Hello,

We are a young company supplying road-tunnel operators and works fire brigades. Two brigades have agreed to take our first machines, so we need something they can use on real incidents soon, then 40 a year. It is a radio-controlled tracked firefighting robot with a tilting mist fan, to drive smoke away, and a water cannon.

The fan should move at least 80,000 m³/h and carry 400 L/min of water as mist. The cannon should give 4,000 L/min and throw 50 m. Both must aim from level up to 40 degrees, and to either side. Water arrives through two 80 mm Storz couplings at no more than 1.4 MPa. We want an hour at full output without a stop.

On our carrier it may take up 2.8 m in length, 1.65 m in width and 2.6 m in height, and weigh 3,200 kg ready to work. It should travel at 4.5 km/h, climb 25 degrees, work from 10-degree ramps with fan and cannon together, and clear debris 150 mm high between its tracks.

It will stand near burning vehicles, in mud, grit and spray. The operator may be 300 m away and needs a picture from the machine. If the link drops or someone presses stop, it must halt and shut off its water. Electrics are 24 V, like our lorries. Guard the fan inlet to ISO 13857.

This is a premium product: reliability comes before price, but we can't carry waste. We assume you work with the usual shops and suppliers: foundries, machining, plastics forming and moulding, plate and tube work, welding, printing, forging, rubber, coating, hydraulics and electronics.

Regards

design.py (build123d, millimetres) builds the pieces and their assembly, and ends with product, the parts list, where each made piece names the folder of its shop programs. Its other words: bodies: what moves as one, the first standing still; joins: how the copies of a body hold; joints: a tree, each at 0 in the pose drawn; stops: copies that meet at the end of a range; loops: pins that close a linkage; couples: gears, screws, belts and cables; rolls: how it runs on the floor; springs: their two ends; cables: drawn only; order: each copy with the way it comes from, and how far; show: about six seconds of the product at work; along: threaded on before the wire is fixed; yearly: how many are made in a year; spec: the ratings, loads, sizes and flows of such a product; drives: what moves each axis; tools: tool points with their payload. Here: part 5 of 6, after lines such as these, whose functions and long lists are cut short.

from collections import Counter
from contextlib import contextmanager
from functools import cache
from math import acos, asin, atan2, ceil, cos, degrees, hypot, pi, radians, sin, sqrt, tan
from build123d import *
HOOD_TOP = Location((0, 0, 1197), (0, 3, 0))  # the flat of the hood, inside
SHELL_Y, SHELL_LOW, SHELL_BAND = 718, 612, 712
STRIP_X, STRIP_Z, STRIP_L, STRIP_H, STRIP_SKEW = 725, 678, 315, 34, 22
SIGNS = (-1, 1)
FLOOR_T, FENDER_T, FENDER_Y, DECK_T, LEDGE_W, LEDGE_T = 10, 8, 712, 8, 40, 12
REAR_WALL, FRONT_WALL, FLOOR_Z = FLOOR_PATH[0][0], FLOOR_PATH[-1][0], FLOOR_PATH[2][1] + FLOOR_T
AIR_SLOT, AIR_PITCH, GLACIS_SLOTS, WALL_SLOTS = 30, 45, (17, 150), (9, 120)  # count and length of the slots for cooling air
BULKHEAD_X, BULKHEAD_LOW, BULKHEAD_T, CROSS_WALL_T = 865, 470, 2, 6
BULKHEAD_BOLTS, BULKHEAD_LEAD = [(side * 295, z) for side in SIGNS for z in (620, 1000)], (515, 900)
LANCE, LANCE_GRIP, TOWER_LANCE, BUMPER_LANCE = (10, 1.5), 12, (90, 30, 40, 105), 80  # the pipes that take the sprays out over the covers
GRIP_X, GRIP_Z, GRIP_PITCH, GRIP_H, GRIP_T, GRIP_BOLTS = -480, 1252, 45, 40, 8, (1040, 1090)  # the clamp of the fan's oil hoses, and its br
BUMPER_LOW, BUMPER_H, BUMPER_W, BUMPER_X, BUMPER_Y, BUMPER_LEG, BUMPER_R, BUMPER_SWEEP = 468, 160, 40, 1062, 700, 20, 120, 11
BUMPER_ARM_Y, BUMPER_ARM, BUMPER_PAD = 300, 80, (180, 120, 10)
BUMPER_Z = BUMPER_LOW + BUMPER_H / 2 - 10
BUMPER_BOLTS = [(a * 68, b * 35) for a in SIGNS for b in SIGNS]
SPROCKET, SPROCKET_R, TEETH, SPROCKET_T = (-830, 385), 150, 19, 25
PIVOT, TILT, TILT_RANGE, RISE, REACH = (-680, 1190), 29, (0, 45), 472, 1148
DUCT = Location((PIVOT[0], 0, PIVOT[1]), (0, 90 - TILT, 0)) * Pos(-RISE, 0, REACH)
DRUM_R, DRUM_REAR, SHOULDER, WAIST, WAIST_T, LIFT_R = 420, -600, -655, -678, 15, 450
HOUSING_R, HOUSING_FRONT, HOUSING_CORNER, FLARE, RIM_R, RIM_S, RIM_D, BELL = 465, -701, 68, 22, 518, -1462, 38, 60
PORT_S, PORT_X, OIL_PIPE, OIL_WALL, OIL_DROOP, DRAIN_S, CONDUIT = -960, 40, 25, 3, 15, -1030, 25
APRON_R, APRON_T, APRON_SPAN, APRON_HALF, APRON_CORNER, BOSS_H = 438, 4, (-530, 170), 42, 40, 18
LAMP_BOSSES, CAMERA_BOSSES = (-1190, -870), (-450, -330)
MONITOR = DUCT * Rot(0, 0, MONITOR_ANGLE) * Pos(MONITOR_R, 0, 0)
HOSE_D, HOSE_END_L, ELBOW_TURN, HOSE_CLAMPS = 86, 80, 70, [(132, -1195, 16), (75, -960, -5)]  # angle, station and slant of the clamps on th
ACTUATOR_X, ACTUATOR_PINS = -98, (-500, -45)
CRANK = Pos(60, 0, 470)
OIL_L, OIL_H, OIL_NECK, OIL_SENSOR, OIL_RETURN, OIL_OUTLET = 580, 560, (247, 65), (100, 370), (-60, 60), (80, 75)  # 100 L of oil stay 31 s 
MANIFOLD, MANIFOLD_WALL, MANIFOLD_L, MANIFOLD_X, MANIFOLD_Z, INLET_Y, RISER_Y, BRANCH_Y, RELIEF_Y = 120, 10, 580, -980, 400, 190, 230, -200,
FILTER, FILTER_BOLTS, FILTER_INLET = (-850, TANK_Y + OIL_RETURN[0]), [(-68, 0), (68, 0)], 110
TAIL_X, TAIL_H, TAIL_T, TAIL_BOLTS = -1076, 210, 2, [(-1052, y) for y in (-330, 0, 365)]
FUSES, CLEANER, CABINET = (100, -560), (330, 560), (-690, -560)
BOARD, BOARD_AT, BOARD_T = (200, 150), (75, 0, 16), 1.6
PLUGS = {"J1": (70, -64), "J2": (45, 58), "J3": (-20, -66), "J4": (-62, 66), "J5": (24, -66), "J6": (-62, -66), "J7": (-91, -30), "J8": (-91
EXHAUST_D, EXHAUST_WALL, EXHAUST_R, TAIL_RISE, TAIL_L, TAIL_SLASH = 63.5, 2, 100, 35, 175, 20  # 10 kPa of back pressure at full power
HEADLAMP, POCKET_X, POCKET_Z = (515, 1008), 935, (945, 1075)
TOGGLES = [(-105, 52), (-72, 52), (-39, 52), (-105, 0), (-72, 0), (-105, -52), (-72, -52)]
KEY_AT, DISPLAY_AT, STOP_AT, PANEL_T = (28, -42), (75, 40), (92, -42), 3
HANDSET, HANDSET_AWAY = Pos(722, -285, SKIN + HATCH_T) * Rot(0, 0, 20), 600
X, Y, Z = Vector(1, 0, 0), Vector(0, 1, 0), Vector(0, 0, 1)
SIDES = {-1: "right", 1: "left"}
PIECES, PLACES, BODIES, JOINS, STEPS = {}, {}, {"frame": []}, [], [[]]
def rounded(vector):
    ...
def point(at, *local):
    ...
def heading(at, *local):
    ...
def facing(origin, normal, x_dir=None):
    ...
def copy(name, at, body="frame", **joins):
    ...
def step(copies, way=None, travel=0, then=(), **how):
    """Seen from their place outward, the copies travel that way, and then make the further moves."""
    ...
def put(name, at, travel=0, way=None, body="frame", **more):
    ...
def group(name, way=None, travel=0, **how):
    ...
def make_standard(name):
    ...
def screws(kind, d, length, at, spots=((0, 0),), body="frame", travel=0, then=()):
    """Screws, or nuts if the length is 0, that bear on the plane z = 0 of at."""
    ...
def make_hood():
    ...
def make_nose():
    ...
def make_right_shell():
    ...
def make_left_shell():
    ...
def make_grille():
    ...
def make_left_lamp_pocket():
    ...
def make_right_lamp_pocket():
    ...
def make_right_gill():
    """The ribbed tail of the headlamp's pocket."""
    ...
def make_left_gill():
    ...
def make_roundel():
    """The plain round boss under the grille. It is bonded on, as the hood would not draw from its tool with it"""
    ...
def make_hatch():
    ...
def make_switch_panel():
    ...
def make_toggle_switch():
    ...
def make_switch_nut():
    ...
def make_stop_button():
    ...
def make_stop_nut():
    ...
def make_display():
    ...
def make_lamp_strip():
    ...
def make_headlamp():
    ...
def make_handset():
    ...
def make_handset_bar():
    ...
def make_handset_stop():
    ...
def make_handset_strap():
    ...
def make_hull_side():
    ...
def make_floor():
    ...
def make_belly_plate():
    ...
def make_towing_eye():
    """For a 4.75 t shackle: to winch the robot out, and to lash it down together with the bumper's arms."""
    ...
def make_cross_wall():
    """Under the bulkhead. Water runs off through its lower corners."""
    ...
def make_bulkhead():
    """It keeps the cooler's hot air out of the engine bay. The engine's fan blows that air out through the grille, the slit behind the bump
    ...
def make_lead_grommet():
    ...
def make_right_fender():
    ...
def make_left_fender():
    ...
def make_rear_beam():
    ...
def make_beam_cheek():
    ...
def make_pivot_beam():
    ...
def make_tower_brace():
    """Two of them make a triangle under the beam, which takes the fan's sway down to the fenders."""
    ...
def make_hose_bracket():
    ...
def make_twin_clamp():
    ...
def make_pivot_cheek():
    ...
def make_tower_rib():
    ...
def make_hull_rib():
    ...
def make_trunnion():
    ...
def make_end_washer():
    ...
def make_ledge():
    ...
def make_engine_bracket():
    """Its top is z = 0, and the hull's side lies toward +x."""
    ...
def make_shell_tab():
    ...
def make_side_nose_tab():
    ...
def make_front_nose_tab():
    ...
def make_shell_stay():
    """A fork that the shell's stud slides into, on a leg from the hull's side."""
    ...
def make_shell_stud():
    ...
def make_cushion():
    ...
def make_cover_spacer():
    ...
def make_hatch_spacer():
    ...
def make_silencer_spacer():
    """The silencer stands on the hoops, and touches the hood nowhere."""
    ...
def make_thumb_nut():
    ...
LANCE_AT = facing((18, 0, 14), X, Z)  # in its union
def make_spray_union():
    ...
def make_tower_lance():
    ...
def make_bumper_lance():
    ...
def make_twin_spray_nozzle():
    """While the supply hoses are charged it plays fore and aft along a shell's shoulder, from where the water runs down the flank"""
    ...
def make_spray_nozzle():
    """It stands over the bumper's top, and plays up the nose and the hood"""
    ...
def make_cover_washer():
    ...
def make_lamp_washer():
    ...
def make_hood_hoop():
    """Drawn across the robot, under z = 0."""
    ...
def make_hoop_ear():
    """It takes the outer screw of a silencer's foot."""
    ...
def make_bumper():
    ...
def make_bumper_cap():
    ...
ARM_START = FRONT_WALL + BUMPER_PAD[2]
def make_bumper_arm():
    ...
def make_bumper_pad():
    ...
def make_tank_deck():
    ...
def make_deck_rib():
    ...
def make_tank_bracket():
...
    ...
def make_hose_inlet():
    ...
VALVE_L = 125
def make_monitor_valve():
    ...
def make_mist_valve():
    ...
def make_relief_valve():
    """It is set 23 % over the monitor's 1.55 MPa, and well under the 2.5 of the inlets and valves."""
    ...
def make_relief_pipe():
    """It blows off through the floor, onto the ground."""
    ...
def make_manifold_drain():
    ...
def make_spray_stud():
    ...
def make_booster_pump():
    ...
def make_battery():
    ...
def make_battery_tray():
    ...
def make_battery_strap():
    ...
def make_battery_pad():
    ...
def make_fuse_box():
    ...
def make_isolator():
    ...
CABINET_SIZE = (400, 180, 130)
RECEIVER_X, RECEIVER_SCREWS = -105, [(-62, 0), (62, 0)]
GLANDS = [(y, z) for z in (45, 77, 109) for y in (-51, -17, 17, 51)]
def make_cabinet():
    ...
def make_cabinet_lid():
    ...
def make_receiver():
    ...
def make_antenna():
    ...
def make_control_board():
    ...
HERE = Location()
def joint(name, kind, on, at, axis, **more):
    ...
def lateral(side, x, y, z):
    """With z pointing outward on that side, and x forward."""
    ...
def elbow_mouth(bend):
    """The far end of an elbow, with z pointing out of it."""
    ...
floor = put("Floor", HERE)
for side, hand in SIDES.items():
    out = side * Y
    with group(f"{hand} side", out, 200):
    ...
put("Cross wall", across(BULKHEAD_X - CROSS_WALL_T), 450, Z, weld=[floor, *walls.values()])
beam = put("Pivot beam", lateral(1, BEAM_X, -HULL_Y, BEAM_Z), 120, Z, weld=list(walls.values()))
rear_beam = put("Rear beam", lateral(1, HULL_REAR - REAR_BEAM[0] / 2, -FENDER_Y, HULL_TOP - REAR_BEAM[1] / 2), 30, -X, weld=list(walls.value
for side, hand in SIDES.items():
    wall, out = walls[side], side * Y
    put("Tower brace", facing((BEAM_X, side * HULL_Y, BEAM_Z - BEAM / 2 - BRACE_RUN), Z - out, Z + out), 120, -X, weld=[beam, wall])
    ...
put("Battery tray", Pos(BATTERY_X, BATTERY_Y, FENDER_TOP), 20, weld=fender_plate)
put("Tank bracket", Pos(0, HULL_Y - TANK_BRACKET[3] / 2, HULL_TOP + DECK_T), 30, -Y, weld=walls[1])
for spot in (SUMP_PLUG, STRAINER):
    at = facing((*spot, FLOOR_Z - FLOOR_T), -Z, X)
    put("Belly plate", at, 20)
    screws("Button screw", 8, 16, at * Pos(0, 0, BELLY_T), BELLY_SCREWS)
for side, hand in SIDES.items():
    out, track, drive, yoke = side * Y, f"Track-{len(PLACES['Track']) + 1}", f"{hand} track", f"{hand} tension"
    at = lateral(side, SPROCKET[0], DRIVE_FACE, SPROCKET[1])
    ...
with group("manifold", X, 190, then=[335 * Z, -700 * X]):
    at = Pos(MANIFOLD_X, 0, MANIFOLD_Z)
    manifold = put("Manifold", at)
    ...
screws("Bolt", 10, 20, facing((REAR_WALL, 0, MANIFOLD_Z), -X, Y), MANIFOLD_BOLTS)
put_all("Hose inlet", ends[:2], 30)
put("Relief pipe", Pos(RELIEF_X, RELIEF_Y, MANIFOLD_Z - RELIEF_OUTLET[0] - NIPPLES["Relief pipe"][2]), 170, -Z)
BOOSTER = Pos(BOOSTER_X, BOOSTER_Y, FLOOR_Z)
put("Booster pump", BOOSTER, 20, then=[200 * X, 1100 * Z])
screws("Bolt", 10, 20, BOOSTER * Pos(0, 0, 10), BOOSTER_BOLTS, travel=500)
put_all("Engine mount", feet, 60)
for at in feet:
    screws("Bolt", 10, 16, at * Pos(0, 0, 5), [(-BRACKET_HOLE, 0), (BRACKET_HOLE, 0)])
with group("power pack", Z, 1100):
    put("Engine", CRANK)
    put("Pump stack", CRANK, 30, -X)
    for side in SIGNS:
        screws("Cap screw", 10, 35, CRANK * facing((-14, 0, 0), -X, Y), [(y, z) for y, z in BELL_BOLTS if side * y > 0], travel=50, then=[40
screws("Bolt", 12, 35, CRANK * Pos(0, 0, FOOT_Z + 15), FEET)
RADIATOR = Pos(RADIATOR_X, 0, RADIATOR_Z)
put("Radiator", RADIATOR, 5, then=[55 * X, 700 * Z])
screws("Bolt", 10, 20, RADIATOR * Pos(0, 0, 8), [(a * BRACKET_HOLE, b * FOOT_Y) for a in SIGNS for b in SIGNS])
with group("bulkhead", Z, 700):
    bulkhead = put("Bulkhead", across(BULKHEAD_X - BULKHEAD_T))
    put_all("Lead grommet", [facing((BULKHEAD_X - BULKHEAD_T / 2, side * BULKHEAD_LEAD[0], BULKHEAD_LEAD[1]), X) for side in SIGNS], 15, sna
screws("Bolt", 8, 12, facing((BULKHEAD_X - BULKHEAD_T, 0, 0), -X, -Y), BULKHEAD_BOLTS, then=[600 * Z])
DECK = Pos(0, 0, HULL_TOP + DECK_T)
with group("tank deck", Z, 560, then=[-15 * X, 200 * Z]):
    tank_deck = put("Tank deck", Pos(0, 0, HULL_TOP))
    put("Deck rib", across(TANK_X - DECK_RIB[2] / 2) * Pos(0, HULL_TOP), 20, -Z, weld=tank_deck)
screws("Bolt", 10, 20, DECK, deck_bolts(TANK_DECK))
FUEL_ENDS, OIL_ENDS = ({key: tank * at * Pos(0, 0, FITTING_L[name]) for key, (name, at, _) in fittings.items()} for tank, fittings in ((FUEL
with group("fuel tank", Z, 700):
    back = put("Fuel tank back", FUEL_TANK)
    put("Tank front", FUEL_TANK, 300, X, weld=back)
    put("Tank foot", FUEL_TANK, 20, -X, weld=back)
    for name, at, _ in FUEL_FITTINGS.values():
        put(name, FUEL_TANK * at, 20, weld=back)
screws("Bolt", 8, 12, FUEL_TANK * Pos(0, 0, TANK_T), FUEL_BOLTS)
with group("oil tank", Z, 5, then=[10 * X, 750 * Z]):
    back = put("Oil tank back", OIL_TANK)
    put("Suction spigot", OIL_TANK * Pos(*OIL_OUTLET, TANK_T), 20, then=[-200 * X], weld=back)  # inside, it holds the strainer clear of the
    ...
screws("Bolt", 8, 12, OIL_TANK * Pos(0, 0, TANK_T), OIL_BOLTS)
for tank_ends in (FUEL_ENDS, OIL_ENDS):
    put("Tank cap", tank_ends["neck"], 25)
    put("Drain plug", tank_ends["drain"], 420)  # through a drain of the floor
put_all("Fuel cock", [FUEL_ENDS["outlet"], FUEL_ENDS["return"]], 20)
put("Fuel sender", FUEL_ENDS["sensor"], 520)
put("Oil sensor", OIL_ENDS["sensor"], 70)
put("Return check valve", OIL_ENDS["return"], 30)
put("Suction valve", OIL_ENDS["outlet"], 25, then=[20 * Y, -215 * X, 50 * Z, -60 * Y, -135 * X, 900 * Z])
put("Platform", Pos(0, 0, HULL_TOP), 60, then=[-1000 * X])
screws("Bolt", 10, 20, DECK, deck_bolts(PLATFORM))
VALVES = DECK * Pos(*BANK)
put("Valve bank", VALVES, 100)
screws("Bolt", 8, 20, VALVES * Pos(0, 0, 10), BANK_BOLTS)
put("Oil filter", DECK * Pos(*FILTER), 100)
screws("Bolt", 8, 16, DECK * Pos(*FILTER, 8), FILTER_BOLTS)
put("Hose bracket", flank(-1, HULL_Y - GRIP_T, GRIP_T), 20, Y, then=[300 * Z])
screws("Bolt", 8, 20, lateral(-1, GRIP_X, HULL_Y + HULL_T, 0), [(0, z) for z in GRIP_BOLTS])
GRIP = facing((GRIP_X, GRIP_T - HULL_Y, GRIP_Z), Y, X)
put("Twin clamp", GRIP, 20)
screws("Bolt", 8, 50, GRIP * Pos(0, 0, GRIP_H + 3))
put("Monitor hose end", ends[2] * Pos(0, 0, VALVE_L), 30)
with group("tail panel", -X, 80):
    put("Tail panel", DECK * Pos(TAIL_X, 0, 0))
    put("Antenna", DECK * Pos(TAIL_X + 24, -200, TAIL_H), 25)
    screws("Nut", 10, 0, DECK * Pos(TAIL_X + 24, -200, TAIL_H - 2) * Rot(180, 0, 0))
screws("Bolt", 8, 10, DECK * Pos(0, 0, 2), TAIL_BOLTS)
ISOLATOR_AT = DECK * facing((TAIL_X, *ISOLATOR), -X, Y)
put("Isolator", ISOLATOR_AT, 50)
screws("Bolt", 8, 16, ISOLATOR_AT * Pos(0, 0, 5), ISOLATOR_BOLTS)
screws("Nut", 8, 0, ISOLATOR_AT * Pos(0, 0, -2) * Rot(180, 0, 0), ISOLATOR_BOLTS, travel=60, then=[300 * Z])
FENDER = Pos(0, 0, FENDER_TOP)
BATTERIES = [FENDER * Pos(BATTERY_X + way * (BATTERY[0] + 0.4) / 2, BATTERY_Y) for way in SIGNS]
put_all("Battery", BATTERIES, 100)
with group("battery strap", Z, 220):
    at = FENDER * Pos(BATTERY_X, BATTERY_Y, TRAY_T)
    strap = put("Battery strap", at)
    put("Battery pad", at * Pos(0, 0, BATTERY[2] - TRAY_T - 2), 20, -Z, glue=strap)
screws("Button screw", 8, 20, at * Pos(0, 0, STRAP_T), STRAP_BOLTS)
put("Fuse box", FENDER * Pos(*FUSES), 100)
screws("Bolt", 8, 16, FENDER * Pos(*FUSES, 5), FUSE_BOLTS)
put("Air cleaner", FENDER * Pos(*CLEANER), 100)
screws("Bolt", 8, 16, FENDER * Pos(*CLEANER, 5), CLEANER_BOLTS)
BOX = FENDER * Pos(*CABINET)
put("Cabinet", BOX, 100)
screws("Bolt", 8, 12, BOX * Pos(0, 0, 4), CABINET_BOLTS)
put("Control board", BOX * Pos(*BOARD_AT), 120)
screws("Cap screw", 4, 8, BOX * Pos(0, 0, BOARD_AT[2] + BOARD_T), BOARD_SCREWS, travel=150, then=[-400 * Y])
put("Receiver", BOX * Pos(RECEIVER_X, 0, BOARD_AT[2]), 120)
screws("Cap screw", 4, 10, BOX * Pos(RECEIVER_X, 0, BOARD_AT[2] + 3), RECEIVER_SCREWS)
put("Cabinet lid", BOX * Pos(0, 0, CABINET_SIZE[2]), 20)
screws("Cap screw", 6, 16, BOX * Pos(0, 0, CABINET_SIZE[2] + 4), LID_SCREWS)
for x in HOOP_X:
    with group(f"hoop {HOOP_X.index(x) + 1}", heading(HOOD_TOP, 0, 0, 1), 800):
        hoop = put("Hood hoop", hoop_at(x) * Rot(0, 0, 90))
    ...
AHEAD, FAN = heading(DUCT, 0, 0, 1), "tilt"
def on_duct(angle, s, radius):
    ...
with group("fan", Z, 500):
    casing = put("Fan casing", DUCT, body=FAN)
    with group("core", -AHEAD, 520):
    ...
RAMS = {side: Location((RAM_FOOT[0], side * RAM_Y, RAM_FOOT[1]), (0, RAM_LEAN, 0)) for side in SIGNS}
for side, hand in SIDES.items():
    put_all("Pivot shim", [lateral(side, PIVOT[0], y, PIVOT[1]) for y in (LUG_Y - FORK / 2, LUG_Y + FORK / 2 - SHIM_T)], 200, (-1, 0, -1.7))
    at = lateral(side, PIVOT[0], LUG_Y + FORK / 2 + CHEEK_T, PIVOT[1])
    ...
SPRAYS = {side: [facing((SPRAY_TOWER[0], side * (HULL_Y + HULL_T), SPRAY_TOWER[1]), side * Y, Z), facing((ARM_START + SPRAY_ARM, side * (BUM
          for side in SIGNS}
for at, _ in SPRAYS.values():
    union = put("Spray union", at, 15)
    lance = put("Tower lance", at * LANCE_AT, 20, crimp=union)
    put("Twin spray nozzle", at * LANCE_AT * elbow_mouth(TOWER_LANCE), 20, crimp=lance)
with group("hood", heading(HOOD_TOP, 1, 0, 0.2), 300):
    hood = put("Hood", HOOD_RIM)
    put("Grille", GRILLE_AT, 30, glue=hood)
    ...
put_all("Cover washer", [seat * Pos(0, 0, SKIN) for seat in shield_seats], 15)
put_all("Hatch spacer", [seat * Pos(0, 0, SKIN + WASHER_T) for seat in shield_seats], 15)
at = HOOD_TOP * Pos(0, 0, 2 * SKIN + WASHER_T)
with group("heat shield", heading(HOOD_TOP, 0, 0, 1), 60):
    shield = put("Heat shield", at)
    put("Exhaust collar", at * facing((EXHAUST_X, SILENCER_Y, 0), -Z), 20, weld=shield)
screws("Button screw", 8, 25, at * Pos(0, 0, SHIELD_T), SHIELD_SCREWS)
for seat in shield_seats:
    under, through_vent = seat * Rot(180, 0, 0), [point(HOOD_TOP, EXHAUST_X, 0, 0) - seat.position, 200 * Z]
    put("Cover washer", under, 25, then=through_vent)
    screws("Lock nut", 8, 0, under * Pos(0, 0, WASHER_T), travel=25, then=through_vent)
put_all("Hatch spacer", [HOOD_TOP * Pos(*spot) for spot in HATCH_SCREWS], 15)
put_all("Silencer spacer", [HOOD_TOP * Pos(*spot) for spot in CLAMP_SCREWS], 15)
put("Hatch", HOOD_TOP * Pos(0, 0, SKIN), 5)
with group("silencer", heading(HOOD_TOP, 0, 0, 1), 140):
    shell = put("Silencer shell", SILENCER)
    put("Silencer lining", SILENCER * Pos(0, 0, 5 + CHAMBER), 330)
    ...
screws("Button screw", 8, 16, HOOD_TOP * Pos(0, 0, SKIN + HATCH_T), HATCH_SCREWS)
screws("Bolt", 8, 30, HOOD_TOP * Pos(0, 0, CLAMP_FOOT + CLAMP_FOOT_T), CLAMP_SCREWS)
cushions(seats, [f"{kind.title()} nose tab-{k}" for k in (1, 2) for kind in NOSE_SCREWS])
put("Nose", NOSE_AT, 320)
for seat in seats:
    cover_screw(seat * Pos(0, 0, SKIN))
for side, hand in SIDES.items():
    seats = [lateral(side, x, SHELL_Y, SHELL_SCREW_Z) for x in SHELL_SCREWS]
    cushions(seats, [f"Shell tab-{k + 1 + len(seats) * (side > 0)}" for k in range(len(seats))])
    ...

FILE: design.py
with group("bumper", X, 250):
    bumper = put("Bumper", Pos(0, 0, BUMPER_LOW + BUMPER_H / 2))
    for side in SIGNS:
        put("Bumper cap", facing((BUMPER_X, side * BUMPER_Y, BUMPER_LOW + BUMPER_H / 2), -X, Y), 20, weld=bumper)
        arm = put("Bumper arm", facing((ARM_START, side * BUMPER_ARM_Y, BUMPER_Z), X, side * Y), 20, -X, weld=bumper)
        put("Bumper pad", facing((FRONT_WALL, side * BUMPER_ARM_Y, BUMPER_Z), X, Y), 20, -X, weld=arm)
    for _, at in SPRAYS.values():
        union = put("Spray union", at, 15)
        lance = put("Bumper lance", at * LANCE_AT, 100, crimp=union)
        put("Spray nozzle", facing(point(at * LANCE_AT, 0, 0, BUMPER_LANCE), Z, -Y), 20, crimp=lance)
for side in SIGNS:
    screws("Bolt", 10, 20, facing((ARM_START, side * BUMPER_ARM_Y, BUMPER_Z), X, Y), BUMPER_BOLTS)

at = HOOD_TOP * HANDSET
handset = [("Handset", at), ("Handset bar", at * Pos(0, -72, 104)), ("Handset bar", at * Pos(0, -62, 150)), ("Handset stop", at * facing((0, -75, 42), -Y)), ("Handset strap", HERE)]
step([copy(name, place, "handset") for name, place in handset], Z, 60)
joint("handset", "slide", "frame", at.position, (0, -0.8, 0.6), range=[0, HANDSET_AWAY], loose=True)  # it lies on the hood until the operator takes it

# ---------------------------------------------------------------- hoses and cables; apart from those on the duct
# Each comes made up with its swaged ends, tees, adapters or sealed plugs, and is clipped to the frame; on the bought units these are not drawn
# All that goes up to the fan passes close by its pivot, so that tilting bends it and doesn't pull it
BEND_R = {5: 30, 6: 30, 9: 40, 10: 50, 12: 50, 14: 50, 22: 100, 24: 110, 30: 130, 33: 120, 34: 160, 42: 140}  # by outside diameter. The pressure hoses are compact types: DN12 (24) allows 90, DN19 (30) 120, DN25 (34) 150


def run(d, *route, finish="black rubber"):
    """A hose or cable through spots on the frame, or (body, spot), or (body, spot, direction)."""
    stops = [(*stop, None)[:3] if isinstance(stop, tuple) and isinstance(stop[0], str) else ("frame", stop, None) for stop in route]
    spots = [Vector(spot) for _, spot, _ in stops]
    legs = [(b - a).normalized() for a, b in zip(spots, spots[1:])]
    ways = [Vector(way) if way else a + b for (_, _, way), a, b in zip(stops, legs[:1] + legs, legs + legs[-1:])]
    return {"d": d, "finish": finish, "through": [[body, [round(v, 1) for v in spot], rounded(way.normalized())] for (body, _, _), spot, way in zip(stops, spots, ways)]}


def laid(d, start, lead, corners, tail, end):
    """The stops from one port to another, straight from corner to corner and round each at its radius. The first and last corner lie lead and tail from the ports."""
    first, last, radius, stops = Vector(start[1]), Vector(end[1]), BEND_R[d], []
    spots = [first, first + start[2] * lead, *map(Vector, corners), last - end[2] * tail, last]
    for before, here, after in zip(spots, spots[1:], spots[2:]):
        a, b = (here - before).normalized(), (after - here).normalized()
        turn, inward = acos(a.dot(b)), (b - a * a.dot(b)).normalized()
        parts = ceil(degrees(turn) / 25)
        for angle in (turn * k / parts for k in range(parts + 1)):
            stops.append(("frame", here + (a * (sin(angle) - tan(turn / 2)) + inward * (1 - cos(angle))) * radius, a * cos(angle) + inward * sin(angle)))
    return [start, *stops, end]


def hose(d, *route):
    return run(d, *laid(d, *route))


def port(at, spot, way, body="frame"):
    """An end of a run, in the coordinates of its piece; way is the direction in which the run goes there."""
    return body, point(at, *spot), heading(at, *Vector(way))


def elbow_end(at, bend, body="frame", beyond=0):
    return port(at * elbow_mouth(bend), (0, 0, beyond), Z, body)


# From their unions to the clamp the fan's hoses hang free, 640 and 780 long, and bend no tighter than 130 at any tilt. The spots in the loops only draw them
FAN_LOOPS = {-1: [((115, -490, -1250), (8, 3, -4)), ((345, -395, -1240), (5, 1.3, 4))], 1: [((200, -485, -1230), (8, 2.7, -2)), ((325, -440, -1203), (5, 2, 4))]}
TIES = [(FAN, DUCT * facing(spot, way, Vector(way).cross(Y))) for spot, way in FAN_LOOPS[1]]  # they bind the drain and the leads to the shorter hose, and nothing to the fan
TIE_LOOP = [((27, 3), Y), ((4, 26), -X), ((-18, 3), -Y), ((4, -22), X), ((27, 2), Y)]


def tied(x, y, way=1):
    """Through the ties, at that place in the bundle: down from the fan, or up to it."""
    return [port(at, (x, y, 0), way * Z, body) for body, at in TIES[::way]]


def clamped(end, rise):
    """At the rear (-1) or front (1) of the hose clamp, so far over its screw."""
    return port(GRIP, (15 * end, -rise, GRIP_H / 2), X)


def on_fan(angle, s, radius):
    return FAN, on_duct(angle, s, radius).position


def from_board(plug, gland):
    (x, y), (gy, gz), wall = PLUGS[plug], GLANDS[gland], CABINET_SIZE[0] / 2
    return port(BOX, (BOARD_AT[0] + x, y, BOARD_AT[2] + BOARD_T), Z), port(BOX, (BOARD_AT[0] + x, y, BOARD_AT[2] + 16), Z), port(BOX, (wall - 8, gy, gz), X), port(BOX, (wall + 10, gy, gz), X)


def section(k, way):
    return port(VALVES, (24 * way, (-105, -35, 35, 105)[k], 140), Z)


FILTER_AT, FUSE_AT = DECK * Pos(*FILTER), FENDER * Pos(*FUSES)
CAMERA = on_duct(180, sum(CAMERA_BOSSES) / 2, DRUM_R + BOSS_H)
# From the inlets to the nozzle's throat 80 L/s lose 0.62 MPa: the monitor gives them at 43 m/s from 1.55 MPa, and 70 L/s at 38 m/s from 1.2 MPa
WATER = [
    run(HOSE_D, port(MONITOR_FEED, (0, 0, HOSE_END_L), Z, FAN), port(on_duct(155, -1312, 561), (0, 0, 0), (0.43, 0.83, -0.36), FAN), *(port(at, (0, 0, HOSE_RISE), Y, FAN) for at in CLAMPS_AT),
        ("frame", (PIVOT[0] - 45, 418, PIVOT[1] - 28), (-0.6, -0.24, -1)), port(ends[2], (0, 0, VALVE_L + HOSE_END_L), -Z), finish="#8b8b86 fabric"),  # monitor: 2200 long at every tilt
    run(50, port(ends[3], (0, 0, 145), Z), port(BOOSTER, (0, -115, 125), Y)),
    run(42, elbow_end(MIST_FEED, MIST_BEND, FAN), (-690, 305, 1170), (-775, 215, 1000), (-730, 60, 720), port(BOOSTER, (-95, -40, 240), (2, 0, -3))),  # mist
    *(hose(12, port(caps[side], (0, 0, MANIFOLD_WALL + 18), Z), 60, [(-620, side * 385, 665)], 100, port(SPRAYS[side][0], (-18, 0, 14), X)) for side in SIGNS),  # sprays on the towers
    *(run(12, *laid(12, port(caps[side], (0, 0, MANIFOLD_WALL + 18), Z), 70, [], 60, ("frame", (-740, side * 360, 240), X)), ("frame", (600, side * 360, 240), X), ("frame", (BULKHEAD_X, side * 433, 227), X),
          (960, side * 380, 300), *laid(12, ("frame", (FRONT_WALL - FLOOR_T, side * 4 * AIR_PITCH, 455), X), 40, [], 65, port(SPRAYS[side][1], (-18, 0, 14), X))) for side in SIGNS)]  # and behind the bumper
# The fan's loop is flushed with the charge pump's 32 L/min. With all case oil they pass cooler and filter, also while the valve bank passes nothing:
# they carry the loop's 12.8 kW off at a rise of 15 K, and their section of the cooler, at 0.35 kW/K, holds them at 71 C in air of 30
OIL = [
    run(SUCTION_D, elbow_end(OIL_ENDS["outlet"] * Pos(0, 0, SUCTION_VALVE_L), SUCTION_BEND), port(CRANK, PUMP_INLET, X)),  # suction
    hose(34, port(CRANK, (-470, -62, 60), -X), 175, [], 80, port(VALVES, (45, 155, 80), -X)),  # pressure

    hose(10, port(CRANK, (-470, 62, 70), -X), 190, [], 120, port(VALVES, (45, 172, 108), -X)),  # load signal
    hose(42, port(VALVES, (45, -153, 75), X), 60, [(-565, -315, 530), (255, -240, 350)], 160, port(RADIATOR, (-112, -190, 10), Z)),  # the valve bank's return, to the cooler
    hose(33, port(CRANK, (-130, 105, 65), Y), 50, [(-45, 280, 445), (255, 265, 440)], 160, port(RADIATOR, (-112, 180, 10), Z)),  # flushing and case oil, to the cooler
    hose(42, port(RADIATOR, (-112, 243, 10), -Z), 155, [(-450, 285, 360)], 115, port(FILTER_AT * FILTER_ELBOW * elbow_mouth(FILTER_BEND), (0, 0, 0), -Z)),  # both, on to the filter
    run(50, port(FILTER_AT, (55, 0, OIL_RETURN[1]), X), port(OIL_ENDS["return"], (0, 0, CHECK_VALVE_L), -Z)),  # and into the tank
    *(hose(24, section(k, way), *route, ("frame", (-775, side * 345, SPROCKET[1] - 20 * way), -X)) for k, side, way, route in (
        (0, -1, -1, (100, [(-710, -350, 900), (-685, -360, 655)], 150)), (0, -1, 1, (410, [(-640, -180, 780), (-640, -200, 695)], 115)),
        (1, 1, -1, (155, [(-845, -20, 860), (-775, 120, 760), (-655, 305, 555)], 120)), (1, 1, 1, (190, [(-705, 75, 790), (-675, 175, 700)], 130)))),  # drives
    *(run(10, *laid(10, section(2, way), *route, ("frame", (-215 + 10 * way, side * 385, 1215), Z)), port(RAMS[side], (40, -17 * side, 85 - 12 * way), side * Y, f"{SIDES[side]} barrel")) for side, way, route in (
        (-1, -1, (150, [(-585, -385, 995)], 45)), (-1, 1, (135, [(-500, -455, 940), (-235, -360, 1010)], 95)),
        (1, -1, (50, [(-940, 65, 855), (-565, 430, 1035), (-310, 380, 1155)], 55)), (1, 1, (35, [(-810, -20, 885), (-585, 385, 1030)], 45)))),  # rams
    *(hose(22, section(3, way), *route, port(BOOSTER, (-57, 145, 125 + 20 * way), X)) for way, route in (
        (-1, (130, [(-810, 180, 840), (-740, 205, 615)], 125)), (1, (75, [(-675, 50, 920), (-675, 70, 690)], 135)))),  # booster
    *(run(30, elbow_end(at, OIL_BEND, FAN, HOSE_UNION_L), *(port(DUCT, *stop, FAN) for stop in FAN_LOOPS[way]), clamped(-1, way * GRIP_PITCH / 2),
          *laid(30, clamped(1, way * GRIP_PITCH / 2), *route, port(CRANK, (-160 + 30 * way, -105, 30), Y)))
      for way, at, route in zip(SIGNS, OIL_PIPES, ((35, [(-255, -370, 1185)], 115), (50, [(-245, -325, 1200)], 125)))),  # fan
    run(12, port(DUCT, (3, -62, DRAIN_S), -Y, FAN), port(DUCT, (3, -HOUSING_R - 30, DRAIN_S), -Y, FAN), port(DUCT, (70, -HOUSING_R - 100, -1065), (2, 0, -1), FAN), *tied(15, 15),
        clamped(-1, GRIP_PITCH + 2), *laid(12, clamped(1, GRIP_PITCH + 2), 85, [(-295, -415, 1175)], 45, port(CRANK, (-250, -105, 60), Y))),  # case drain of the fan's motor, through the pumps' case
    *(hose(12, ("frame", (-790, side * 323, 355), -side * Y), 55, [], 50, port(CRANK, (-440, side * 90, 55), -side * Y)) for side in SIGNS)]  # and those of the drives
STRAPS = [run(4, *(port(at, spot, way, body) for spot, way in TIE_LOOP), finish="#8b8b86 plastic") for body, at in TIES]
ENGINE_LINES = [
    hose(14, port(FUEL_ENDS["outlet"], COCK_TAIL, X), 25, [(-585, -255, 545)], 65, port(CRANK, (440, -232, 200), Y)),  # fuel
    hose(14, port(FUEL_ENDS["return"], COCK_TAIL, X), 215, [(-175, -245, 520)], 65, port(CRANK, (550, -232, 200), Y)),
    run(70, port(FENDER * Pos(*CLEANER), (235, 0, 100), X), (705, 405, 756), port(CRANK, (405, 250, 300), -X)),  # air
    run(EXHAUST_D, elbow_end(EXHAUST, EXHAUST_BEND), port(CRANK, TURBO_OUTLET, (15, -90, -100)), finish="stainless steel"),  # lagged exhaust bellows
    run(32, port(CRANK, (470, -160, 405), X), port(RADIATOR, (-135, -230, 535), X)), run(32, port(CRANK, (470, 185, -10), X), port(RADIATOR, (-135, 230, 35), X))]  # coolant
# Supply: two 12 V batteries in series, charged with 55 A, with the isolator on the tail panel in their plus lead. The panel's main switch works the fuse box's contactor.
# The box feeds the starter (250 A) and, through 25 A, plug J1 of the board (20 A); its negative bar is strapped to the engine block, as is the batteries' minus.
# The board's rails are 24 V, 24 V behind the two stop relays, and 5 V at 0.2 A. Each feed and each switch has its own fuse of 1 to 4 A, and the CAN bus a TVS array at J3, J6 and J7. Its plugs:
# J2, bridges and high-side switches behind the stop relays: eight coils of the valve bank and the fan pump's (0.8 A each, current controlled; the drives' brakes shut without pressure), both water valves (1 A)
# J3: switches and display on the CAN bus. J4: bridge for the sleeve's actuator (2 A) behind the stop relays, and its potentiometer. J5: lamps (5.3 A), camera, tilt sensor and the fan's speed pickup; the video goes by radio
# J6: engine control on the CAN bus, its run input behind the stop relays, the drives' speed pickups, oil level and temperature, and the fuel sender, whose reading goes to display and handset
# J7: radio receiver. J8: both contacts of the stop button. J9: starter and preheat relays, behind the stop relays too. Actuator and water valves move one at a time, so that these carry under 7 of their 8 A
LEADS = [
    run(12, port(BATTERIES[0], (110, -58, 208), (1, 0, 1)), port(BATTERIES[1], (-110, -58, 208), (1, 0, -1))),
    run(12, port(BATTERIES[0], (-110, -58, 208), (-1, 0, 0.3)), (-1000, 430, 820), *(("frame", (-1052, y, 790), -Y) for y in (300, -100)), (-1005, -235, 775), port(ISOLATOR_AT, (10, 0, -35), Z), finish="red rubber"),
    run(12, port(ISOLATOR_AT, (-10, 0, -35), -Z), (-985, -380, 790), (-880, -480, 805), (-480, -500, 815), (-200, -555, 740), port(FUSE_AT, (-100, 0, 55), X), finish="red rubber"),
    run(12, port(BATTERIES[1], (110, -58, 208), (1, 0, 0.3)), (-100, 490, 840), (20, 380, 760), port(CRANK, (40, 150, 135), (0, -1, -1))),
    run(12, port(FUSE_AT, (30, 65, 45), Y), (170, -380, 660), port(CRANK, (180, -250, 40), Y), finish="red rubber"),  # starter
    run(8, port(FUSE_AT, (-80, 65, 60), Y), (30, -330, 730), (30, 0, 720), (150, 280, 650), (480, 260, 600), port(CRANK, (560, 230, 120), X), finish="red rubber"),  # alternator
    run(8, port(FUSE_AT, (80, 65, 60), Y), (220, -330, 740), port(CRANK, (200, -205, 340), Y), finish="red rubber"),  # glow plugs and the starter's solenoid
    run(8, port(FUSE_AT, (-55, 65, 30), Y), (55, -330, 650), port(CRANK, (50, -150, 135), (0, 1, -1))),  # negative bar
    run(12, port(CRANK, (130, 150, -20), Y), (150, 300, 470), ("frame", (110, 391, 490), Y)),  # earth strap, from the engine to the hull
    run(7, *from_board("J1", 0), port(FUSE_AT, (-100, -45, 30), X)),
    run(5, *from_board("J9", 2), port(FUSE_AT, (-100, 25, 25), X)),
    run(5, port(PANEL, (KEY_AT[0] + 3, KEY_AT[1], -24), -Z), (-480, -540, 1010), (-250, -520, 810), port(FUSE_AT, (-100, 45, 55), X)),  # main switch
    run(9, *from_board("J2", 3), *laid(9, ("frame", (-440, -470, 765), Y), 45, [(-560, -395, 695)], 25, port(VALVES, (115, -105, 70), -X))),
    run(6, port(VALVES, (-115, 105, 70), -X), (-1015, -10, 740), (-900, 55, 700), (-735, 60, 630), (-780, 55, 570), (-940, 40, 555), port(ends[2], (0, -140, 50), Y)),
    hose(6, port(VALVES, (115, -35, 70), X), 95, [], 25, port(ends[3] * Rot(0, 0, 90), (95, 0, 35), -X)),
    hose(6, port(VALVES, (115, 35, 70), X), 25, [(-570, -95, 550), (-230, -80, 595)], 20, port(CRANK, (-220, -50, 120), X)),
    run(6, *from_board("J8", 8), (-435, -600, 830), (-470, -540, 1000), port(PANEL, (*STOP_AT, -40), Z)),
    run(6, *from_board("J3", 4), (-425, -590, 820), (-470, -520, 1040), port(PANEL, (*DISPLAY_AT, -22), Z)),
    *(run(3, port(PANEL, (DISPLAY_AT[0] - 20, DISPLAY_AT[1] - 10, -22), -Z), point(PANEL, (x + 50) / 2, y / 2, -60), port(PANEL, (x, y, -24), Z)) for x, y in (*TOGGLES, KEY_AT)),
    *(run(5, *from_board(plug, gland), (-420 + 8 * k, -510, 860), (-450 + 8 * k, -480, 1180), ("frame", (-540, -445 + 6 * k, 1305), (-1, 0.5, 0.2)), *tied(13 - 5 * k, -13 - 2.5 * k, -1), *last) for k, (plug, gland, last) in enumerate((
        ("J4", 11, [on_fan(-92, -1070, 486), on_fan(-108, -900, 478), on_fan(-122, -770, 484), on_fan(-128, -640, 474), on_fan(-130, -520, 465), port(MONITOR * Pos(ACTUATOR_X, 0, ACTUATOR_PINS[0]), (0, 24, 80), -Y, FAN)]),
        ("J5", 10, [on_fan(-92, -1055, 486), on_fan(-108, -880, 478), on_fan(-124, -770, 484), on_fan(-138, -715, 484), on_fan(-152, -660, 476), on_fan(-170, -560, 450), port(CAMERA, (-45, 0, 80), X, FAN)]),
        ("J5", 9, [on_fan(-80, -1140, 490), on_fan(-90, -1065, 492), port(DUCT, (-6, -HOUSING_R - 8, DRAIN_S), Y, FAN), port(DUCT, (-6, -62, DRAIN_S), Y, FAN)])))),  # actuator, camera, the fan's pickup
    run(6, port(CAMERA, (-45, 15, 80), -X, FAN), on_fan(176, -700, 510), port(on_duct(180, sum(LAMP_BOSSES) / 2, HOUSING_R + BOSS_H), (146, 40, 50), -X, FAN)),
    run(6, *from_board("J5", 1), (-200, -640, 660), (400, -650, 660), port(lateral(-1, STRIP_X, SHELL_Y, STRIP_Z), (-120, 0, -14), Z)),
    *(run(6, port(lateral(side, STRIP_X, SHELL_Y, STRIP_Z), (60, 0, -14), -Z), (800, side * 580, 770), ("frame", (BULKHEAD_X, side * BULKHEAD_LEAD[0], BULKHEAD_LEAD[1]), X),
          (888, side * HEADLAMP[0], 955), ("frame", (POCKET_X - 20, side * HEADLAMP[0], HEADLAMP[1]), X)) for side in SIGNS),
    run(6, ("frame", (POCKET_X - 18, -HEADLAMP[0], HEADLAMP[1]), Y), *(("frame", (905, side * 290, 1060), Y) for side in SIGNS), ("frame", (POCKET_X - 18, *HEADLAMP), Y)),
    run(8, *from_board("J6", 6), (-250, -490, 720), (0, -440, 760), (200, -300, 700), port(CRANK, (230, -150, 220), Y)),
    *(run(5, *from_board("J6", 7), (-440, -470, 735), *laid(5, ("frame", (-520, -405, 735), -X), *route)) for route in (
        (30, [(-665, -275, 655)], 40, ("frame", (-800, -323, 385), -Y)), (25, [(-640, -325, 705)], 45, ("frame", (-800, 323, 385), Y)),
        (25, [(-685, -290, 865), (-680, 255, 935)], 25, port(OIL_ENDS["sensor"], (0, 0, 30), -Z)))),  # the drives' pickups and the oil sensor
    run(5, *from_board("J6", 7), (-430, -470, 745), (-440, -400, 850), ("frame", (-515, -385, 1180), Z), ("frame", (-515, -347, 1222), Y), port(FUEL_ENDS["sensor"], (0, 0, 20), -Z)),  # fuel sender
    run(5, port(BOX, (BOARD_AT[0] + PLUGS["J7"][0], PLUGS["J7"][1], BOARD_AT[2] + BOARD_T), Z), port(BOX, (RECEIVER_X + 54, 0, BOARD_AT[2] + 35), -X)),
    run(5, port(BOX, (RECEIVER_X + 54, 40, BOARD_AT[2] + 45), X), port(BOX, (CABINET_SIZE[0] / 2 - 8, *GLANDS[5]), X), port(BOX, (CABINET_SIZE[0] / 2 + 10, *GLANDS[5]), X), (-420, -490, 705), (-460, -425, 715),
        (-650, -425, 740), (-1000, -350, 720), (-1030, -220, 740), ("frame", point(DECK, TAIL_X + 24, -200, TAIL_H - 16), Z))]

if __name__ == "__main__":
    assembly = Compound(children=[
        *[at * make_hood() for at in PLACES["Hood"]],  # Hood
        *[at * make_nose() for at in PLACES["Nose"]],  # Nose
        *[at * make_right_shell() for at in PLACES["Right shell"]],  # Right shell
        *[at * make_left_shell() for at in PLACES["Left shell"]],  # Left shell
        *[at * make_grille() for at in PLACES["Grille"]],  # Grille
        *[at * make_left_lamp_pocket() for at in PLACES["Left lamp pocket"]],  # Left lamp pocket
        *[at * make_right_lamp_pocket() for at in PLACES["Right lamp pocket"]],  # Right lamp pocket
        *[at * make_right_gill() for at in PLACES["Right gill"]],  # Right gill
        *[at * make_left_gill() for at in PLACES["Left gill"]],  # Left gill
        *[at * make_roundel() for at in PLACES["Roundel"]],  # Roundel
        *[at * make_hatch() for at in PLACES["Hatch"]],  # Hatch
        *[at * make_switch_panel() for at in PLACES["Switch panel"]],  # Switch panel
        *[at * make_toggle_switch() for at in PLACES["Toggle switch"]],  # Toggle switch
        *[at * make_switch_nut() for at in PLACES["Switch nut"]],  # Switch nut
        *[at * make_stop_button() for at in PLACES["Stop button"]],  # Stop button
        *[at * make_stop_nut() for at in PLACES["Stop nut"]],  # Stop nut
        *[at * make_display() for at in PLACES["Display"]],  # Display
        *[at * make_lamp_strip() for at in PLACES["Lamp strip"]],  # Lamp strip
        *[at * make_headlamp() for at in PLACES["Headlamp"]],  # Headlamp
        *[at * make_handset() for at in PLACES["Handset"]],  # Handset
        *[at * make_handset_bar() for at in PLACES["Handset bar"]],  # Handset bar
        *[at * make_handset_stop() for at in PLACES["Handset stop"]],  # Handset stop
        *[at * make_handset_strap() for at in PLACES["Handset strap"]],  # Handset strap
        *[at * make_hull_side() for at in PLACES["Hull side"]],  # Hull side
        *[at * make_floor() for at in PLACES["Floor"]],  # Floor
        *[at * make_belly_plate() for at in PLACES["Belly plate"]],  # Belly plate
        *[at * make_towing_eye() for at in PLACES["Towing eye"]],  # Towing eye
        *[at * make_cross_wall() for at in PLACES["Cross wall"]],  # Cross wall
        *[at * make_bulkhead() for at in PLACES["Bulkhead"]],  # Bulkhead
        *[at * make_lead_grommet() for at in PLACES["Lead grommet"]],  # Lead grommet
        *[at * make_right_fender() for at in PLACES["Right fender"]],  # Right fender
        *[at * make_left_fender() for at in PLACES["Left fender"]],  # Left fender
        *[at * make_rear_beam() for at in PLACES["Rear beam"]],  # Rear beam
        *[at * make_beam_cheek() for at in PLACES["Beam cheek"]],  # Beam cheek
        *[at * make_pivot_beam() for at in PLACES["Pivot beam"]],  # Pivot beam
        *[at * make_tower_brace() for at in PLACES["Tower brace"]],  # Tower brace
        *[at * make_hose_bracket() for at in PLACES["Hose bracket"]],  # Hose bracket
        *[at * make_twin_clamp() for at in PLACES["Twin clamp"]],  # Twin clamp
        *[at * make_pivot_cheek() for at in PLACES["Pivot cheek"]],  # Pivot cheek
        *[at * make_tower_rib() for at in PLACES["Tower rib"]],  # Tower rib
        *[at * make_hull_rib() for at in PLACES["Hull rib"]],  # Hull rib
        *[at * make_trunnion() for at in PLACES["Trunnion"]],  # Trunnion
        *[at * make_end_washer() for at in PLACES["End washer"]],  # End washer
        *[at * make_ledge() for at in PLACES["Ledge"]],  # Ledge
        *[at * make_engine_bracket() for at in PLACES["Engine bracket"]],  # Engine bracket
        *[at * make_shell_tab() for at in PLACES["Shell tab"]],  # Shell tab
        *[at * make_side_nose_tab() for at in PLACES["Side nose tab"]],  # Side nose tab
        *[at * make_front_nose_tab() for at in PLACES["Front nose tab"]],  # Front nose tab
        *[at * make_shell_stay() for at in PLACES["Shell stay"]],  # Shell stay
        *[at * make_shell_stud() for at in PLACES["Shell stud"]],  # Shell stud
        *[at * make_cushion() for at in PLACES["Cushion"]],  # Cushion
        *[at * make_cover_spacer() for at in PLACES["Cover spacer"]],  # Cover spacer
        *[at * make_hatch_spacer() for at in PLACES["Hatch spacer"]],  # Hatch spacer
        *[at * make_silencer_spacer() for at in PLACES["Silencer spacer"]],  # Silencer spacer
        *[at * make_thumb_nut() for at in PLACES["Thumb nut"]],  # Thumb nut
        *[at * make_spray_union() for at in PLACES["Spray union"]],  # Spray union
        *[at * make_tower_lance() for at in PLACES["Tower lance"]],  # Tower lance
        *[at * make_bumper_lance() for at in PLACES["Bumper lance"]],  # Bumper lance
        *[at * make_twin_spray_nozzle() for at in PLACES["Twin spray nozzle"]],  # Twin spray nozzle
        *[at * make_spray_nozzle() for at in PLACES["Spray nozzle"]],  # Spray nozzle
        *[at * make_cover_washer() for at in PLACES["Cover washer"]],  # Cover washer
        *[at * make_lamp_washer() for at in PLACES["Lamp washer"]],  # Lamp washer
        *[at * make_hood_hoop() for at in PLACES["Hood hoop"]],  # Hood hoop
        *[at * make_hoop_ear() for at in PLACES["Hoop ear"]],  # Hoop ear
        *[at * make_bumper() for at in PLACES["Bumper"]],  # Bumper
        *[at * make_bumper_cap() for at in PLACES["Bumper cap"]],  # Bumper cap
        *[at * make_bumper_arm() for at in PLACES["Bumper arm"]],  # Bumper arm
        *[at * make_bumper_pad() for at in PLACES["Bumper pad"]],  # Bumper pad
        *[at * make_tank_deck() for at in PLACES["Tank deck"]],  # Tank deck
        *[at * make_deck_rib() for at in PLACES["Deck rib"]],  # Deck rib
        *[at * make_tank_bracket() for at in PLACES["Tank bracket"]],  # Tank bracket
        *[at * make_platform() for at in PLACES["Platform"]],  # Platform
        *[at * make_tail_panel() for at in PLACES["Tail panel"]],  # Tail panel
        *[at * make_outer_rail() for at in PLACES["Outer rail"]],  # Outer rail
        *[at * make_inner_rail() for at in PLACES["Inner rail"]],  # Inner rail
        *[at * make_outrigger() for at in PLACES["Outrigger"]],  # Outrigger
        *[at * make_drive_collar() for at in PLACES["Drive collar"]],  # Drive collar
        *[at * make_abutment() for at in PLACES["Abutment"]],  # Abutment
        *[at * make_spring_guide() for at in PLACES["Spring guide"]],  # Spring guide
        *[at * make_guide_bar() for at in PLACES["Guide bar"]],  # Guide bar
        *[at * make_spring_seat() for at in PLACES["Spring seat"]],  # Spring seat
        *[at * make_yoke_plate() for at in PLACES["Yoke plate"]],  # Yoke plate
        *[at * make_yoke_arm() for at in PLACES["Yoke arm"]],  # Yoke arm
        *[at * make_recoil_spring() for at in PLACES["Recoil spring"]],  # Recoil spring
        *[at * make_tension_rod() for at in PLACES["Tension rod"]],  # Tension rod
        *[at * make_idler() for at in PLACES["Idler"]],  # Idler
        *[at * make_idler_disc() for at in PLACES["Idler disc"]],  # Idler disc
        *[at * make_idler_axle() for at in PLACES["Idler axle"]],  # Idler axle
        *[at * make_idler_spacer() for at in PLACES["Idler spacer"]],  # Idler spacer
        *[at * make_idler_collar() for at in PLACES["Idler collar"]],  # Idler collar
        *[at * make_roller_collar() for at in PLACES["Roller collar"]],  # Roller collar
        *[at * make_roller() for at in PLACES["Roller"]],  # Roller
        *[at * make_roller_axle() for at in PLACES["Roller axle"]],  # Roller axle
        *[at * make_axle_washer() for at in PLACES["Axle washer"]],  # Axle washer
        *[at * make_roller_bearing_inner() for at in PLACES["Roller bearing inner"]],  # Roller bearing inner
        *[at * make_roller_bearing_outer() for at in PLACES["Roller bearing outer"]],  # Roller bearing outer
        *[at * make_idler_bearing_inner() for at in PLACES["Idler bearing inner"]],  # Idler bearing inner
        *[at * make_idler_bearing_outer() for at in PLACES["Idler bearing outer"]],  # Idler bearing outer
        *[at * make_wheel_seal_case() for at in PLACES["Wheel seal case"]],  # Wheel seal case
        *[at * make_wheel_seal_sleeve() for at in PLACES["Wheel seal sleeve"]],  # Wheel seal sleeve
        *[at * make_travel_motor() for at in PLACES["Travel motor"]],  # Travel motor
        *[at * make_travel_hub() for at in PLACES["Travel hub"]],  # Travel hub
        *[at * make_sprocket() for at in PLACES["Sprocket"]],  # Sprocket
        *[at * make_track() for at in PLACES["Track"]],  # Track
        *[at * make_track_cover() for at in PLACES["Track cover"]],  # Track cover
        *[at * make_cover_boss() for at in PLACES["Cover boss"]],  # Cover boss
        *[at * make_fan_casing() for at in PLACES["Fan casing"]],  # Fan casing
        *[at * make_core_drum() for at in PLACES["Core drum"]],  # Core drum
        *[at * make_front_drum() for at in PLACES["Front drum"]],  # Front drum
        *[at * make_drum_plug() for at in PLACES["Drum plug"]],  # Drum plug
        *[at * make_guide_vane() for at in PLACES["Guide vane"]],  # Guide vane
        *[at * make_motor_plate() for at in PLACES["Motor plate"]],  # Motor plate
        *[at * make_core_ring() for at in PLACES["Core ring"]],  # Core ring
        *[at * make_core_cover() for at in PLACES["Core cover"]],  # Core cover
        *[at * make_housing_frame() for at in PLACES["Housing frame"]],  # Housing frame
        *[at * make_drum_frame() for at in PLACES["Drum frame"]],  # Drum frame
        *[at * make_mouth_ring() for at in PLACES["Mouth ring"]],  # Mouth ring
        *[at * make_waist_ring() for at in PLACES["Waist ring"]],  # Waist ring
        *[at * make_drum_shoulder() for at in PLACES["Drum shoulder"]],  # Drum shoulder
        *[at * make_fan_housing() for at in PLACES["Fan housing"]],  # Fan housing
        *[at * make_inlet_bell() for at in PLACES["Inlet bell"]],  # Inlet bell
        *[at * make_rim_tube() for at in PLACES["Rim tube"]],  # Rim tube
        *[at * make_rivet_nut() for at in PLACES["Rivet nut"]],  # Rivet nut
        *[at * make_inlet_guard() for at in PLACES["Inlet guard"]],  # Inlet guard
        *[at * make_guard_hub() for at in PLACES["Guard hub"]],  # Guard hub
        *[at * make_guard_rib() for at in PLACES["Guard rib"]],  # Guard rib
        *[at * make_mist_ring() for at in PLACES["Mist ring"]],  # Mist ring
        *[at * make_mist_nozzle() for at in PLACES["Mist nozzle"]],  # Mist nozzle
        *[at * make_ring_drain() for at in PLACES["Ring drain"]],  # Ring drain
        *[at * make_mist_stub() for at in PLACES["Mist stub"]],  # Mist stub
        *[at * make_header_base() for at in PLACES["Header base"]],  # Header base
        *[at * make_mist_header() for at in PLACES["Mist header"]],  # Mist header
        *[at * make_header_cap() for at in PLACES["Header cap"]],  # Header cap
        *[at * make_mist_inlet() for at in PLACES["Mist inlet"]],  # Mist inlet
        *[at * make_mist_hose_end() for at in PLACES["Mist hose end"]],  # Mist hose end
        *[at * make_saddle() for at in PLACES["Saddle"]],  # Saddle
        *[at * make_pivot_lug() for at in PLACES["Pivot lug"]],  # Pivot lug
        *[at * make_pivot_bush() for at in PLACES["Pivot bush"]],  # Pivot bush
        *[at * make_pivot_shim() for at in PLACES["Pivot shim"]],  # Pivot shim
        *[at * make_pivot_pin() for at in PLACES["Pivot pin"]],  # Pivot pin
        *[at * make_grease_nipple() for at in PLACES["Grease nipple"]],  # Grease nipple
        *[at * make_ram_barrel() for at in PLACES["Ram barrel"]],  # Ram barrel
        *[at * make_ram_rod() for at in PLACES["Ram rod"]],  # Ram rod
        *[at * make_boss() for at in PLACES["Boss"]],  # Boss
        *[at * make_apron() for at in PLACES["Apron"]],  # Apron
        *[at * make_fan_motor() for at in PLACES["Fan motor"]],  # Fan motor
        *[at * make_port_union() for at in PLACES["Port union"]],  # Port union
        *[at * make_hose_union() for at in PLACES["Hose union"]],  # Hose union
        *[at * make_pipe_grommet() for at in PLACES["Pipe grommet"]],  # Pipe grommet
        *[at * make_fan_shaft() for at in PLACES["Fan shaft"]],  # Fan shaft
        *[at * make_fan_key() for at in PLACES["Fan key"]],  # Fan key
        *[at * make_fan_hub() for at in PLACES["Fan hub"]],  # Fan hub
        *[at * make_blade_clamp() for at in PLACES["Blade clamp"]],  # Blade clamp
        *[at * make_hub_washer() for at in PLACES["Hub washer"]],  # Hub washer
        *[at * make_fan_blade() for at in PLACES["Fan blade"]],  # Fan blade
        *[at * make_oil_pipe() for at in PLACES["Oil pipe"]],  # Oil pipe
        *[at * make_drain_conduit() for at in PLACES["Drain conduit"]],  # Drain conduit
        *[at * make_work_lamp() for at in PLACES["Work lamp"]],  # Work lamp
        *[at * make_camera() for at in PLACES["Camera"]],  # Camera
        *[at * make_rear_pipe() for at in PLACES["Rear pipe"]],  # Rear pipe
        *[at * make_front_pipe() for at in PLACES["Front pipe"]],  # Front pipe
        *[at * make_inlet_elbow() for at in PLACES["Inlet elbow"]],  # Inlet elbow
        *[at * make_elbow_nipple() for at in PLACES["Elbow nipple"]],  # Elbow nipple
        *[at * make_monitor_hose_end() for at in PLACES["Monitor hose end"]],  # Monitor hose end
        *[at * make_hose_clamp() for at in PLACES["Hose clamp"]],  # Hose clamp
        *[at * make_pipe_union() for at in PLACES["Pipe union"]],  # Pipe union
        *[at * make_expander() for at in PLACES["Expander"]],  # Expander
        *[at * make_nozzle_gasket() for at in PLACES["Nozzle gasket"]],  # Nozzle gasket
        *[at * make_nozzle_body() for at in PLACES["Nozzle body"]],  # Nozzle body
        *[at * make_sleeve_seal() for at in PLACES["Sleeve seal"]],  # Sleeve seal
        *[at * make_spider() for at in PLACES["Spider"]],  # Spider
        *[at * make_baffle_stem() for at in PLACES["Baffle stem"]],  # Baffle stem
        *[at * make_nozzle_sleeve() for at in PLACES["Nozzle sleeve"]],  # Nozzle sleeve
        *[at * make_nozzle_guard() for at in PLACES["Nozzle guard"]],  # Nozzle guard
        *[at * make_pipe_lug() for at in PLACES["Pipe lug"]],  # Pipe lug
        *[at * make_sleeve_lug() for at in PLACES["Sleeve lug"]],  # Sleeve lug
        *[at * make_actuator() for at in PLACES["Actuator"]],  # Actuator
        *[at * make_actuator_rod() for at in PLACES["Actuator rod"]],  # Actuator rod
        *[at * make_rear_post() for at in PLACES["Rear post"]],  # Rear post
        *[at * make_front_post() for at in PLACES["Front post"]],  # Front post
        *[at * make_engine() for at in PLACES["Engine"]],  # Engine
        *[at * make_engine_mount() for at in PLACES["Engine mount"]],  # Engine mount
        *[at * make_pump_stack() for at in PLACES["Pump stack"]],  # Pump stack
        *[at * make_radiator() for at in PLACES["Radiator"]],  # Radiator
        *[at * make_air_cleaner() for at in PLACES["Air cleaner"]],  # Air cleaner
        *[at * make_silencer_shell() for at in PLACES["Silencer shell"]],  # Silencer shell
        *[at * make_silencer_inlet_wall() for at in PLACES["Silencer inlet wall"]],  # Silencer inlet wall
        *[at * make_silencer_baffle() for at in PLACES["Silencer baffle"]],  # Silencer baffle
        *[at * make_silencer_lining() for at in PLACES["Silencer lining"]],  # Silencer lining
        *[at * make_silencer_outlet_wall() for at in PLACES["Silencer outlet wall"]],  # Silencer outlet wall
        *[at * make_exhaust_elbow() for at in PLACES["Exhaust elbow"]],  # Exhaust elbow
        *[at * make_exhaust_lagging() for at in PLACES["Exhaust lagging"]],  # Exhaust lagging
        *[at * make_heat_shield() for at in PLACES["Heat shield"]],  # Heat shield
        *[at * make_exhaust_collar() for at in PLACES["Exhaust collar"]],  # Exhaust collar
        *[at * make_tail_pipe() for at in PLACES["Tail pipe"]],  # Tail pipe
        *[at * make_silencer_clamp() for at in PLACES["Silencer clamp"]],  # Silencer clamp
        *[at * make_guard_strip() for at in PLACES["Guard strip"]],  # Guard strip
        *[at * make_fuel_tank_back() for at in PLACES["Fuel tank back"]],  # Fuel tank back
        *[at * make_tank_front() for at in PLACES["Tank front"]],  # Tank front
        *[at * make_oil_tank_back() for at in PLACES["Oil tank back"]],  # Oil tank back
        *[at * make_oil_tank_front() for at in PLACES["Oil tank front"]],  # Oil tank front
        *[at * make_tank_baffle() for at in PLACES["Tank baffle"]],  # Tank baffle
        *[at * make_cleanout_ring() for at in PLACES["Cleanout ring"]],  # Cleanout ring
        *[at * make_cleanout_gasket() for at in PLACES["Cleanout gasket"]],  # Cleanout gasket
        *[at * make_cleanout_cover() for at in PLACES["Cleanout cover"]],  # Cleanout cover
        *[at * make_suction_strainer() for at in PLACES["Suction strainer"]],  # Suction strainer
        *[at * make_suction_valve() for at in PLACES["Suction valve"]],  # Suction valve
        *[at * make_return_check_valve() for at in PLACES["Return check valve"]],  # Return check valve
        *[at * make_fuel_cock() for at in PLACES["Fuel cock"]],  # Fuel cock
        *[at * make_drain_plug() for at in PLACES["Drain plug"]],  # Drain plug
        *[at * make_fuel_sender() for at in PLACES["Fuel sender"]],  # Fuel sender
        *[at * make_sensor_boss() for at in PLACES["Sensor boss"]],  # Sensor boss
        *[at * make_oil_sensor() for at in PLACES["Oil sensor"]],  # Oil sensor
        *[at * make_tank_foot() for at in PLACES["Tank foot"]],  # Tank foot
        *[at * make_tank_neck() for at in PLACES["Tank neck"]],  # Tank neck
        *[at * make_tank_spigot() for at in PLACES["Tank spigot"]],  # Tank spigot
        *[at * make_return_spigot() for at in PLACES["Return spigot"]],  # Return spigot
        *[at * make_suction_spigot() for at in PLACES["Suction spigot"]],  # Suction spigot
        *[at * make_tank_cap() for at in PLACES["Tank cap"]],  # Tank cap
        *[at * make_valve_bank() for at in PLACES["Valve bank"]],  # Valve bank
        *[at * make_oil_filter() for at in PLACES["Oil filter"]],  # Oil filter
        *[at * make_inlet_nipple() for at in PLACES["Inlet nipple"]],  # Inlet nipple
        *[at * make_riser() for at in PLACES["Riser"]],  # Riser
        *[at * make_branch_nipple() for at in PLACES["Branch nipple"]],  # Branch nipple
        *[at * make_manifold() for at in PLACES["Manifold"]],  # Manifold
        *[at * make_manifold_cap() for at in PLACES["Manifold cap"]],  # Manifold cap
        *[at * make_manifold_flange() for at in PLACES["Manifold flange"]],  # Manifold flange
        *[at * make_hose_inlet() for at in PLACES["Hose inlet"]],  # Hose inlet
        *[at * make_monitor_valve() for at in PLACES["Monitor valve"]],  # Monitor valve
        *[at * make_mist_valve() for at in PLACES["Mist valve"]],  # Mist valve
        *[at * make_relief_valve() for at in PLACES["Relief valve"]],  # Relief valve
        *[at * make_relief_pipe() for at in PLACES["Relief pipe"]],  # Relief pipe
        *[at * make_manifold_drain() for at in PLACES["Manifold drain"]],  # Manifold drain
        *[at * make_spray_stud() for at in PLACES["Spray stud"]],  # Spray stud
        *[at * make_booster_pump() for at in PLACES["Booster pump"]],  # Booster pump
        *[at * make_battery() for at in PLACES["Battery"]],  # Battery
        *[at * make_battery_tray() for at in PLACES["Battery tray"]],  # Battery tray
        *[at * make_battery_strap() for at in PLACES["Battery strap"]],  # Battery strap
        *[at * make_battery_pad() for at in PLACES["Battery pad"]],  # Battery pad
        *[at * make_fuse_box() for at in PLACES["Fuse box"]],  # Fuse box
        *[at * make_isolator() for at in PLACES["Isolator"]],  # Isolator
        *[at * make_cabinet() for at in PLACES["Cabinet"]],  # Cabinet
        *[at * make_cabinet_lid() for at in PLACES["Cabinet lid"]],  # Cabinet lid
        *[at * make_receiver() for at in PLACES["Receiver"]],  # Receiver
        *[at * make_antenna() for at in PLACES["Antenna"]],  # Antenna
        *[at * make_control_board() for at in PLACES["Control board"]],  # Control board
        *[at * make_standard("Nut M8") for at in PLACES["Nut M8"]],  # Nut M8
        *[at * make_standard("Button screw M8x16") for at in PLACES["Button screw M8x16"]],  # Button screw M8x16
        *[at * make_standard("Cap screw M12x25") for at in PLACES["Cap screw M12x25"]],  # Cap screw M12x25
        *[at * make_standard("Cap screw M12x40") for at in PLACES["Cap screw M12x40"]],  # Cap screw M12x40
        *[at * make_standard("Bolt M12x25") for at in PLACES["Bolt M12x25"]],  # Bolt M12x25
        *[at * make_standard("Cap screw M10x40") for at in PLACES["Cap screw M10x40"]],  # Cap screw M10x40
        *[at * make_standard("Nut M20") for at in PLACES["Nut M20"]],  # Nut M20
        *[at * make_standard("Bolt M10x20") for at in PLACES["Bolt M10x20"]],  # Bolt M10x20
        *[at * make_standard("Bolt M10x16") for at in PLACES["Bolt M10x16"]],  # Bolt M10x16
        *[at * make_standard("Cap screw M10x35") for at in PLACES["Cap screw M10x35"]],  # Cap screw M10x35
        *[at * make_standard("Bolt M12x35") for at in PLACES["Bolt M12x35"]],  # Bolt M12x35
        *[at * make_standard("Bolt M8x12") for at in PLACES["Bolt M8x12"]],  # Bolt M8x12
        *[at * make_standard("Bolt M8x16") for at in PLACES["Bolt M8x16"]],  # Bolt M8x16
        *[at * make_standard("Bolt M8x20") for at in PLACES["Bolt M8x20"]],  # Bolt M8x20
        *[at * make_standard("Bolt M8x50") for at in PLACES["Bolt M8x50"]],  # Bolt M8x50
        *[at * make_standard("Nut M10") for at in PLACES["Nut M10"]],  # Nut M10
        *[at * make_standard("Bolt M8x10") for at in PLACES["Bolt M8x10"]],  # Bolt M8x10
        *[at * make_standard("Button screw M8x20") for at in PLACES["Button screw M8x20"]],  # Button screw M8x20
        *[at * make_standard("Cap screw M4x8") for at in PLACES["Cap screw M4x8"]],  # Cap screw M4x8
        *[at * make_standard("Cap screw M4x10") for at in PLACES["Cap screw M4x10"]],  # Cap screw M4x10
        *[at * make_standard("Cap screw M6x16") for at in PLACES["Cap screw M6x16"]],  # Cap screw M6x16
        *[at * make_standard("Cap screw M12x35") for at in PLACES["Cap screw M12x35"]],  # Cap screw M12x35
        *[at * make_standard("Button screw M6x16") for at in PLACES["Button screw M6x16"]],  # Button screw M6x16
        *[at * make_standard("Cap screw M10x30") for at in PLACES["Cap screw M10x30"]],  # Cap screw M10x30
        *[at * make_standard("Bolt M8x35") for at in PLACES["Bolt M8x35"]],  # Bolt M8x35
        *[at * make_standard("Lock nut M8") for at in PLACES["Lock nut M8"]],  # Lock nut M8
        *[at * make_standard("Button screw M8x25") for at in PLACES["Button screw M8x25"]],  # Button screw M8x25
        *[at * make_standard("Bolt M8x30") for at in PLACES["Bolt M8x30"]],  # Bolt M8x30
    ])
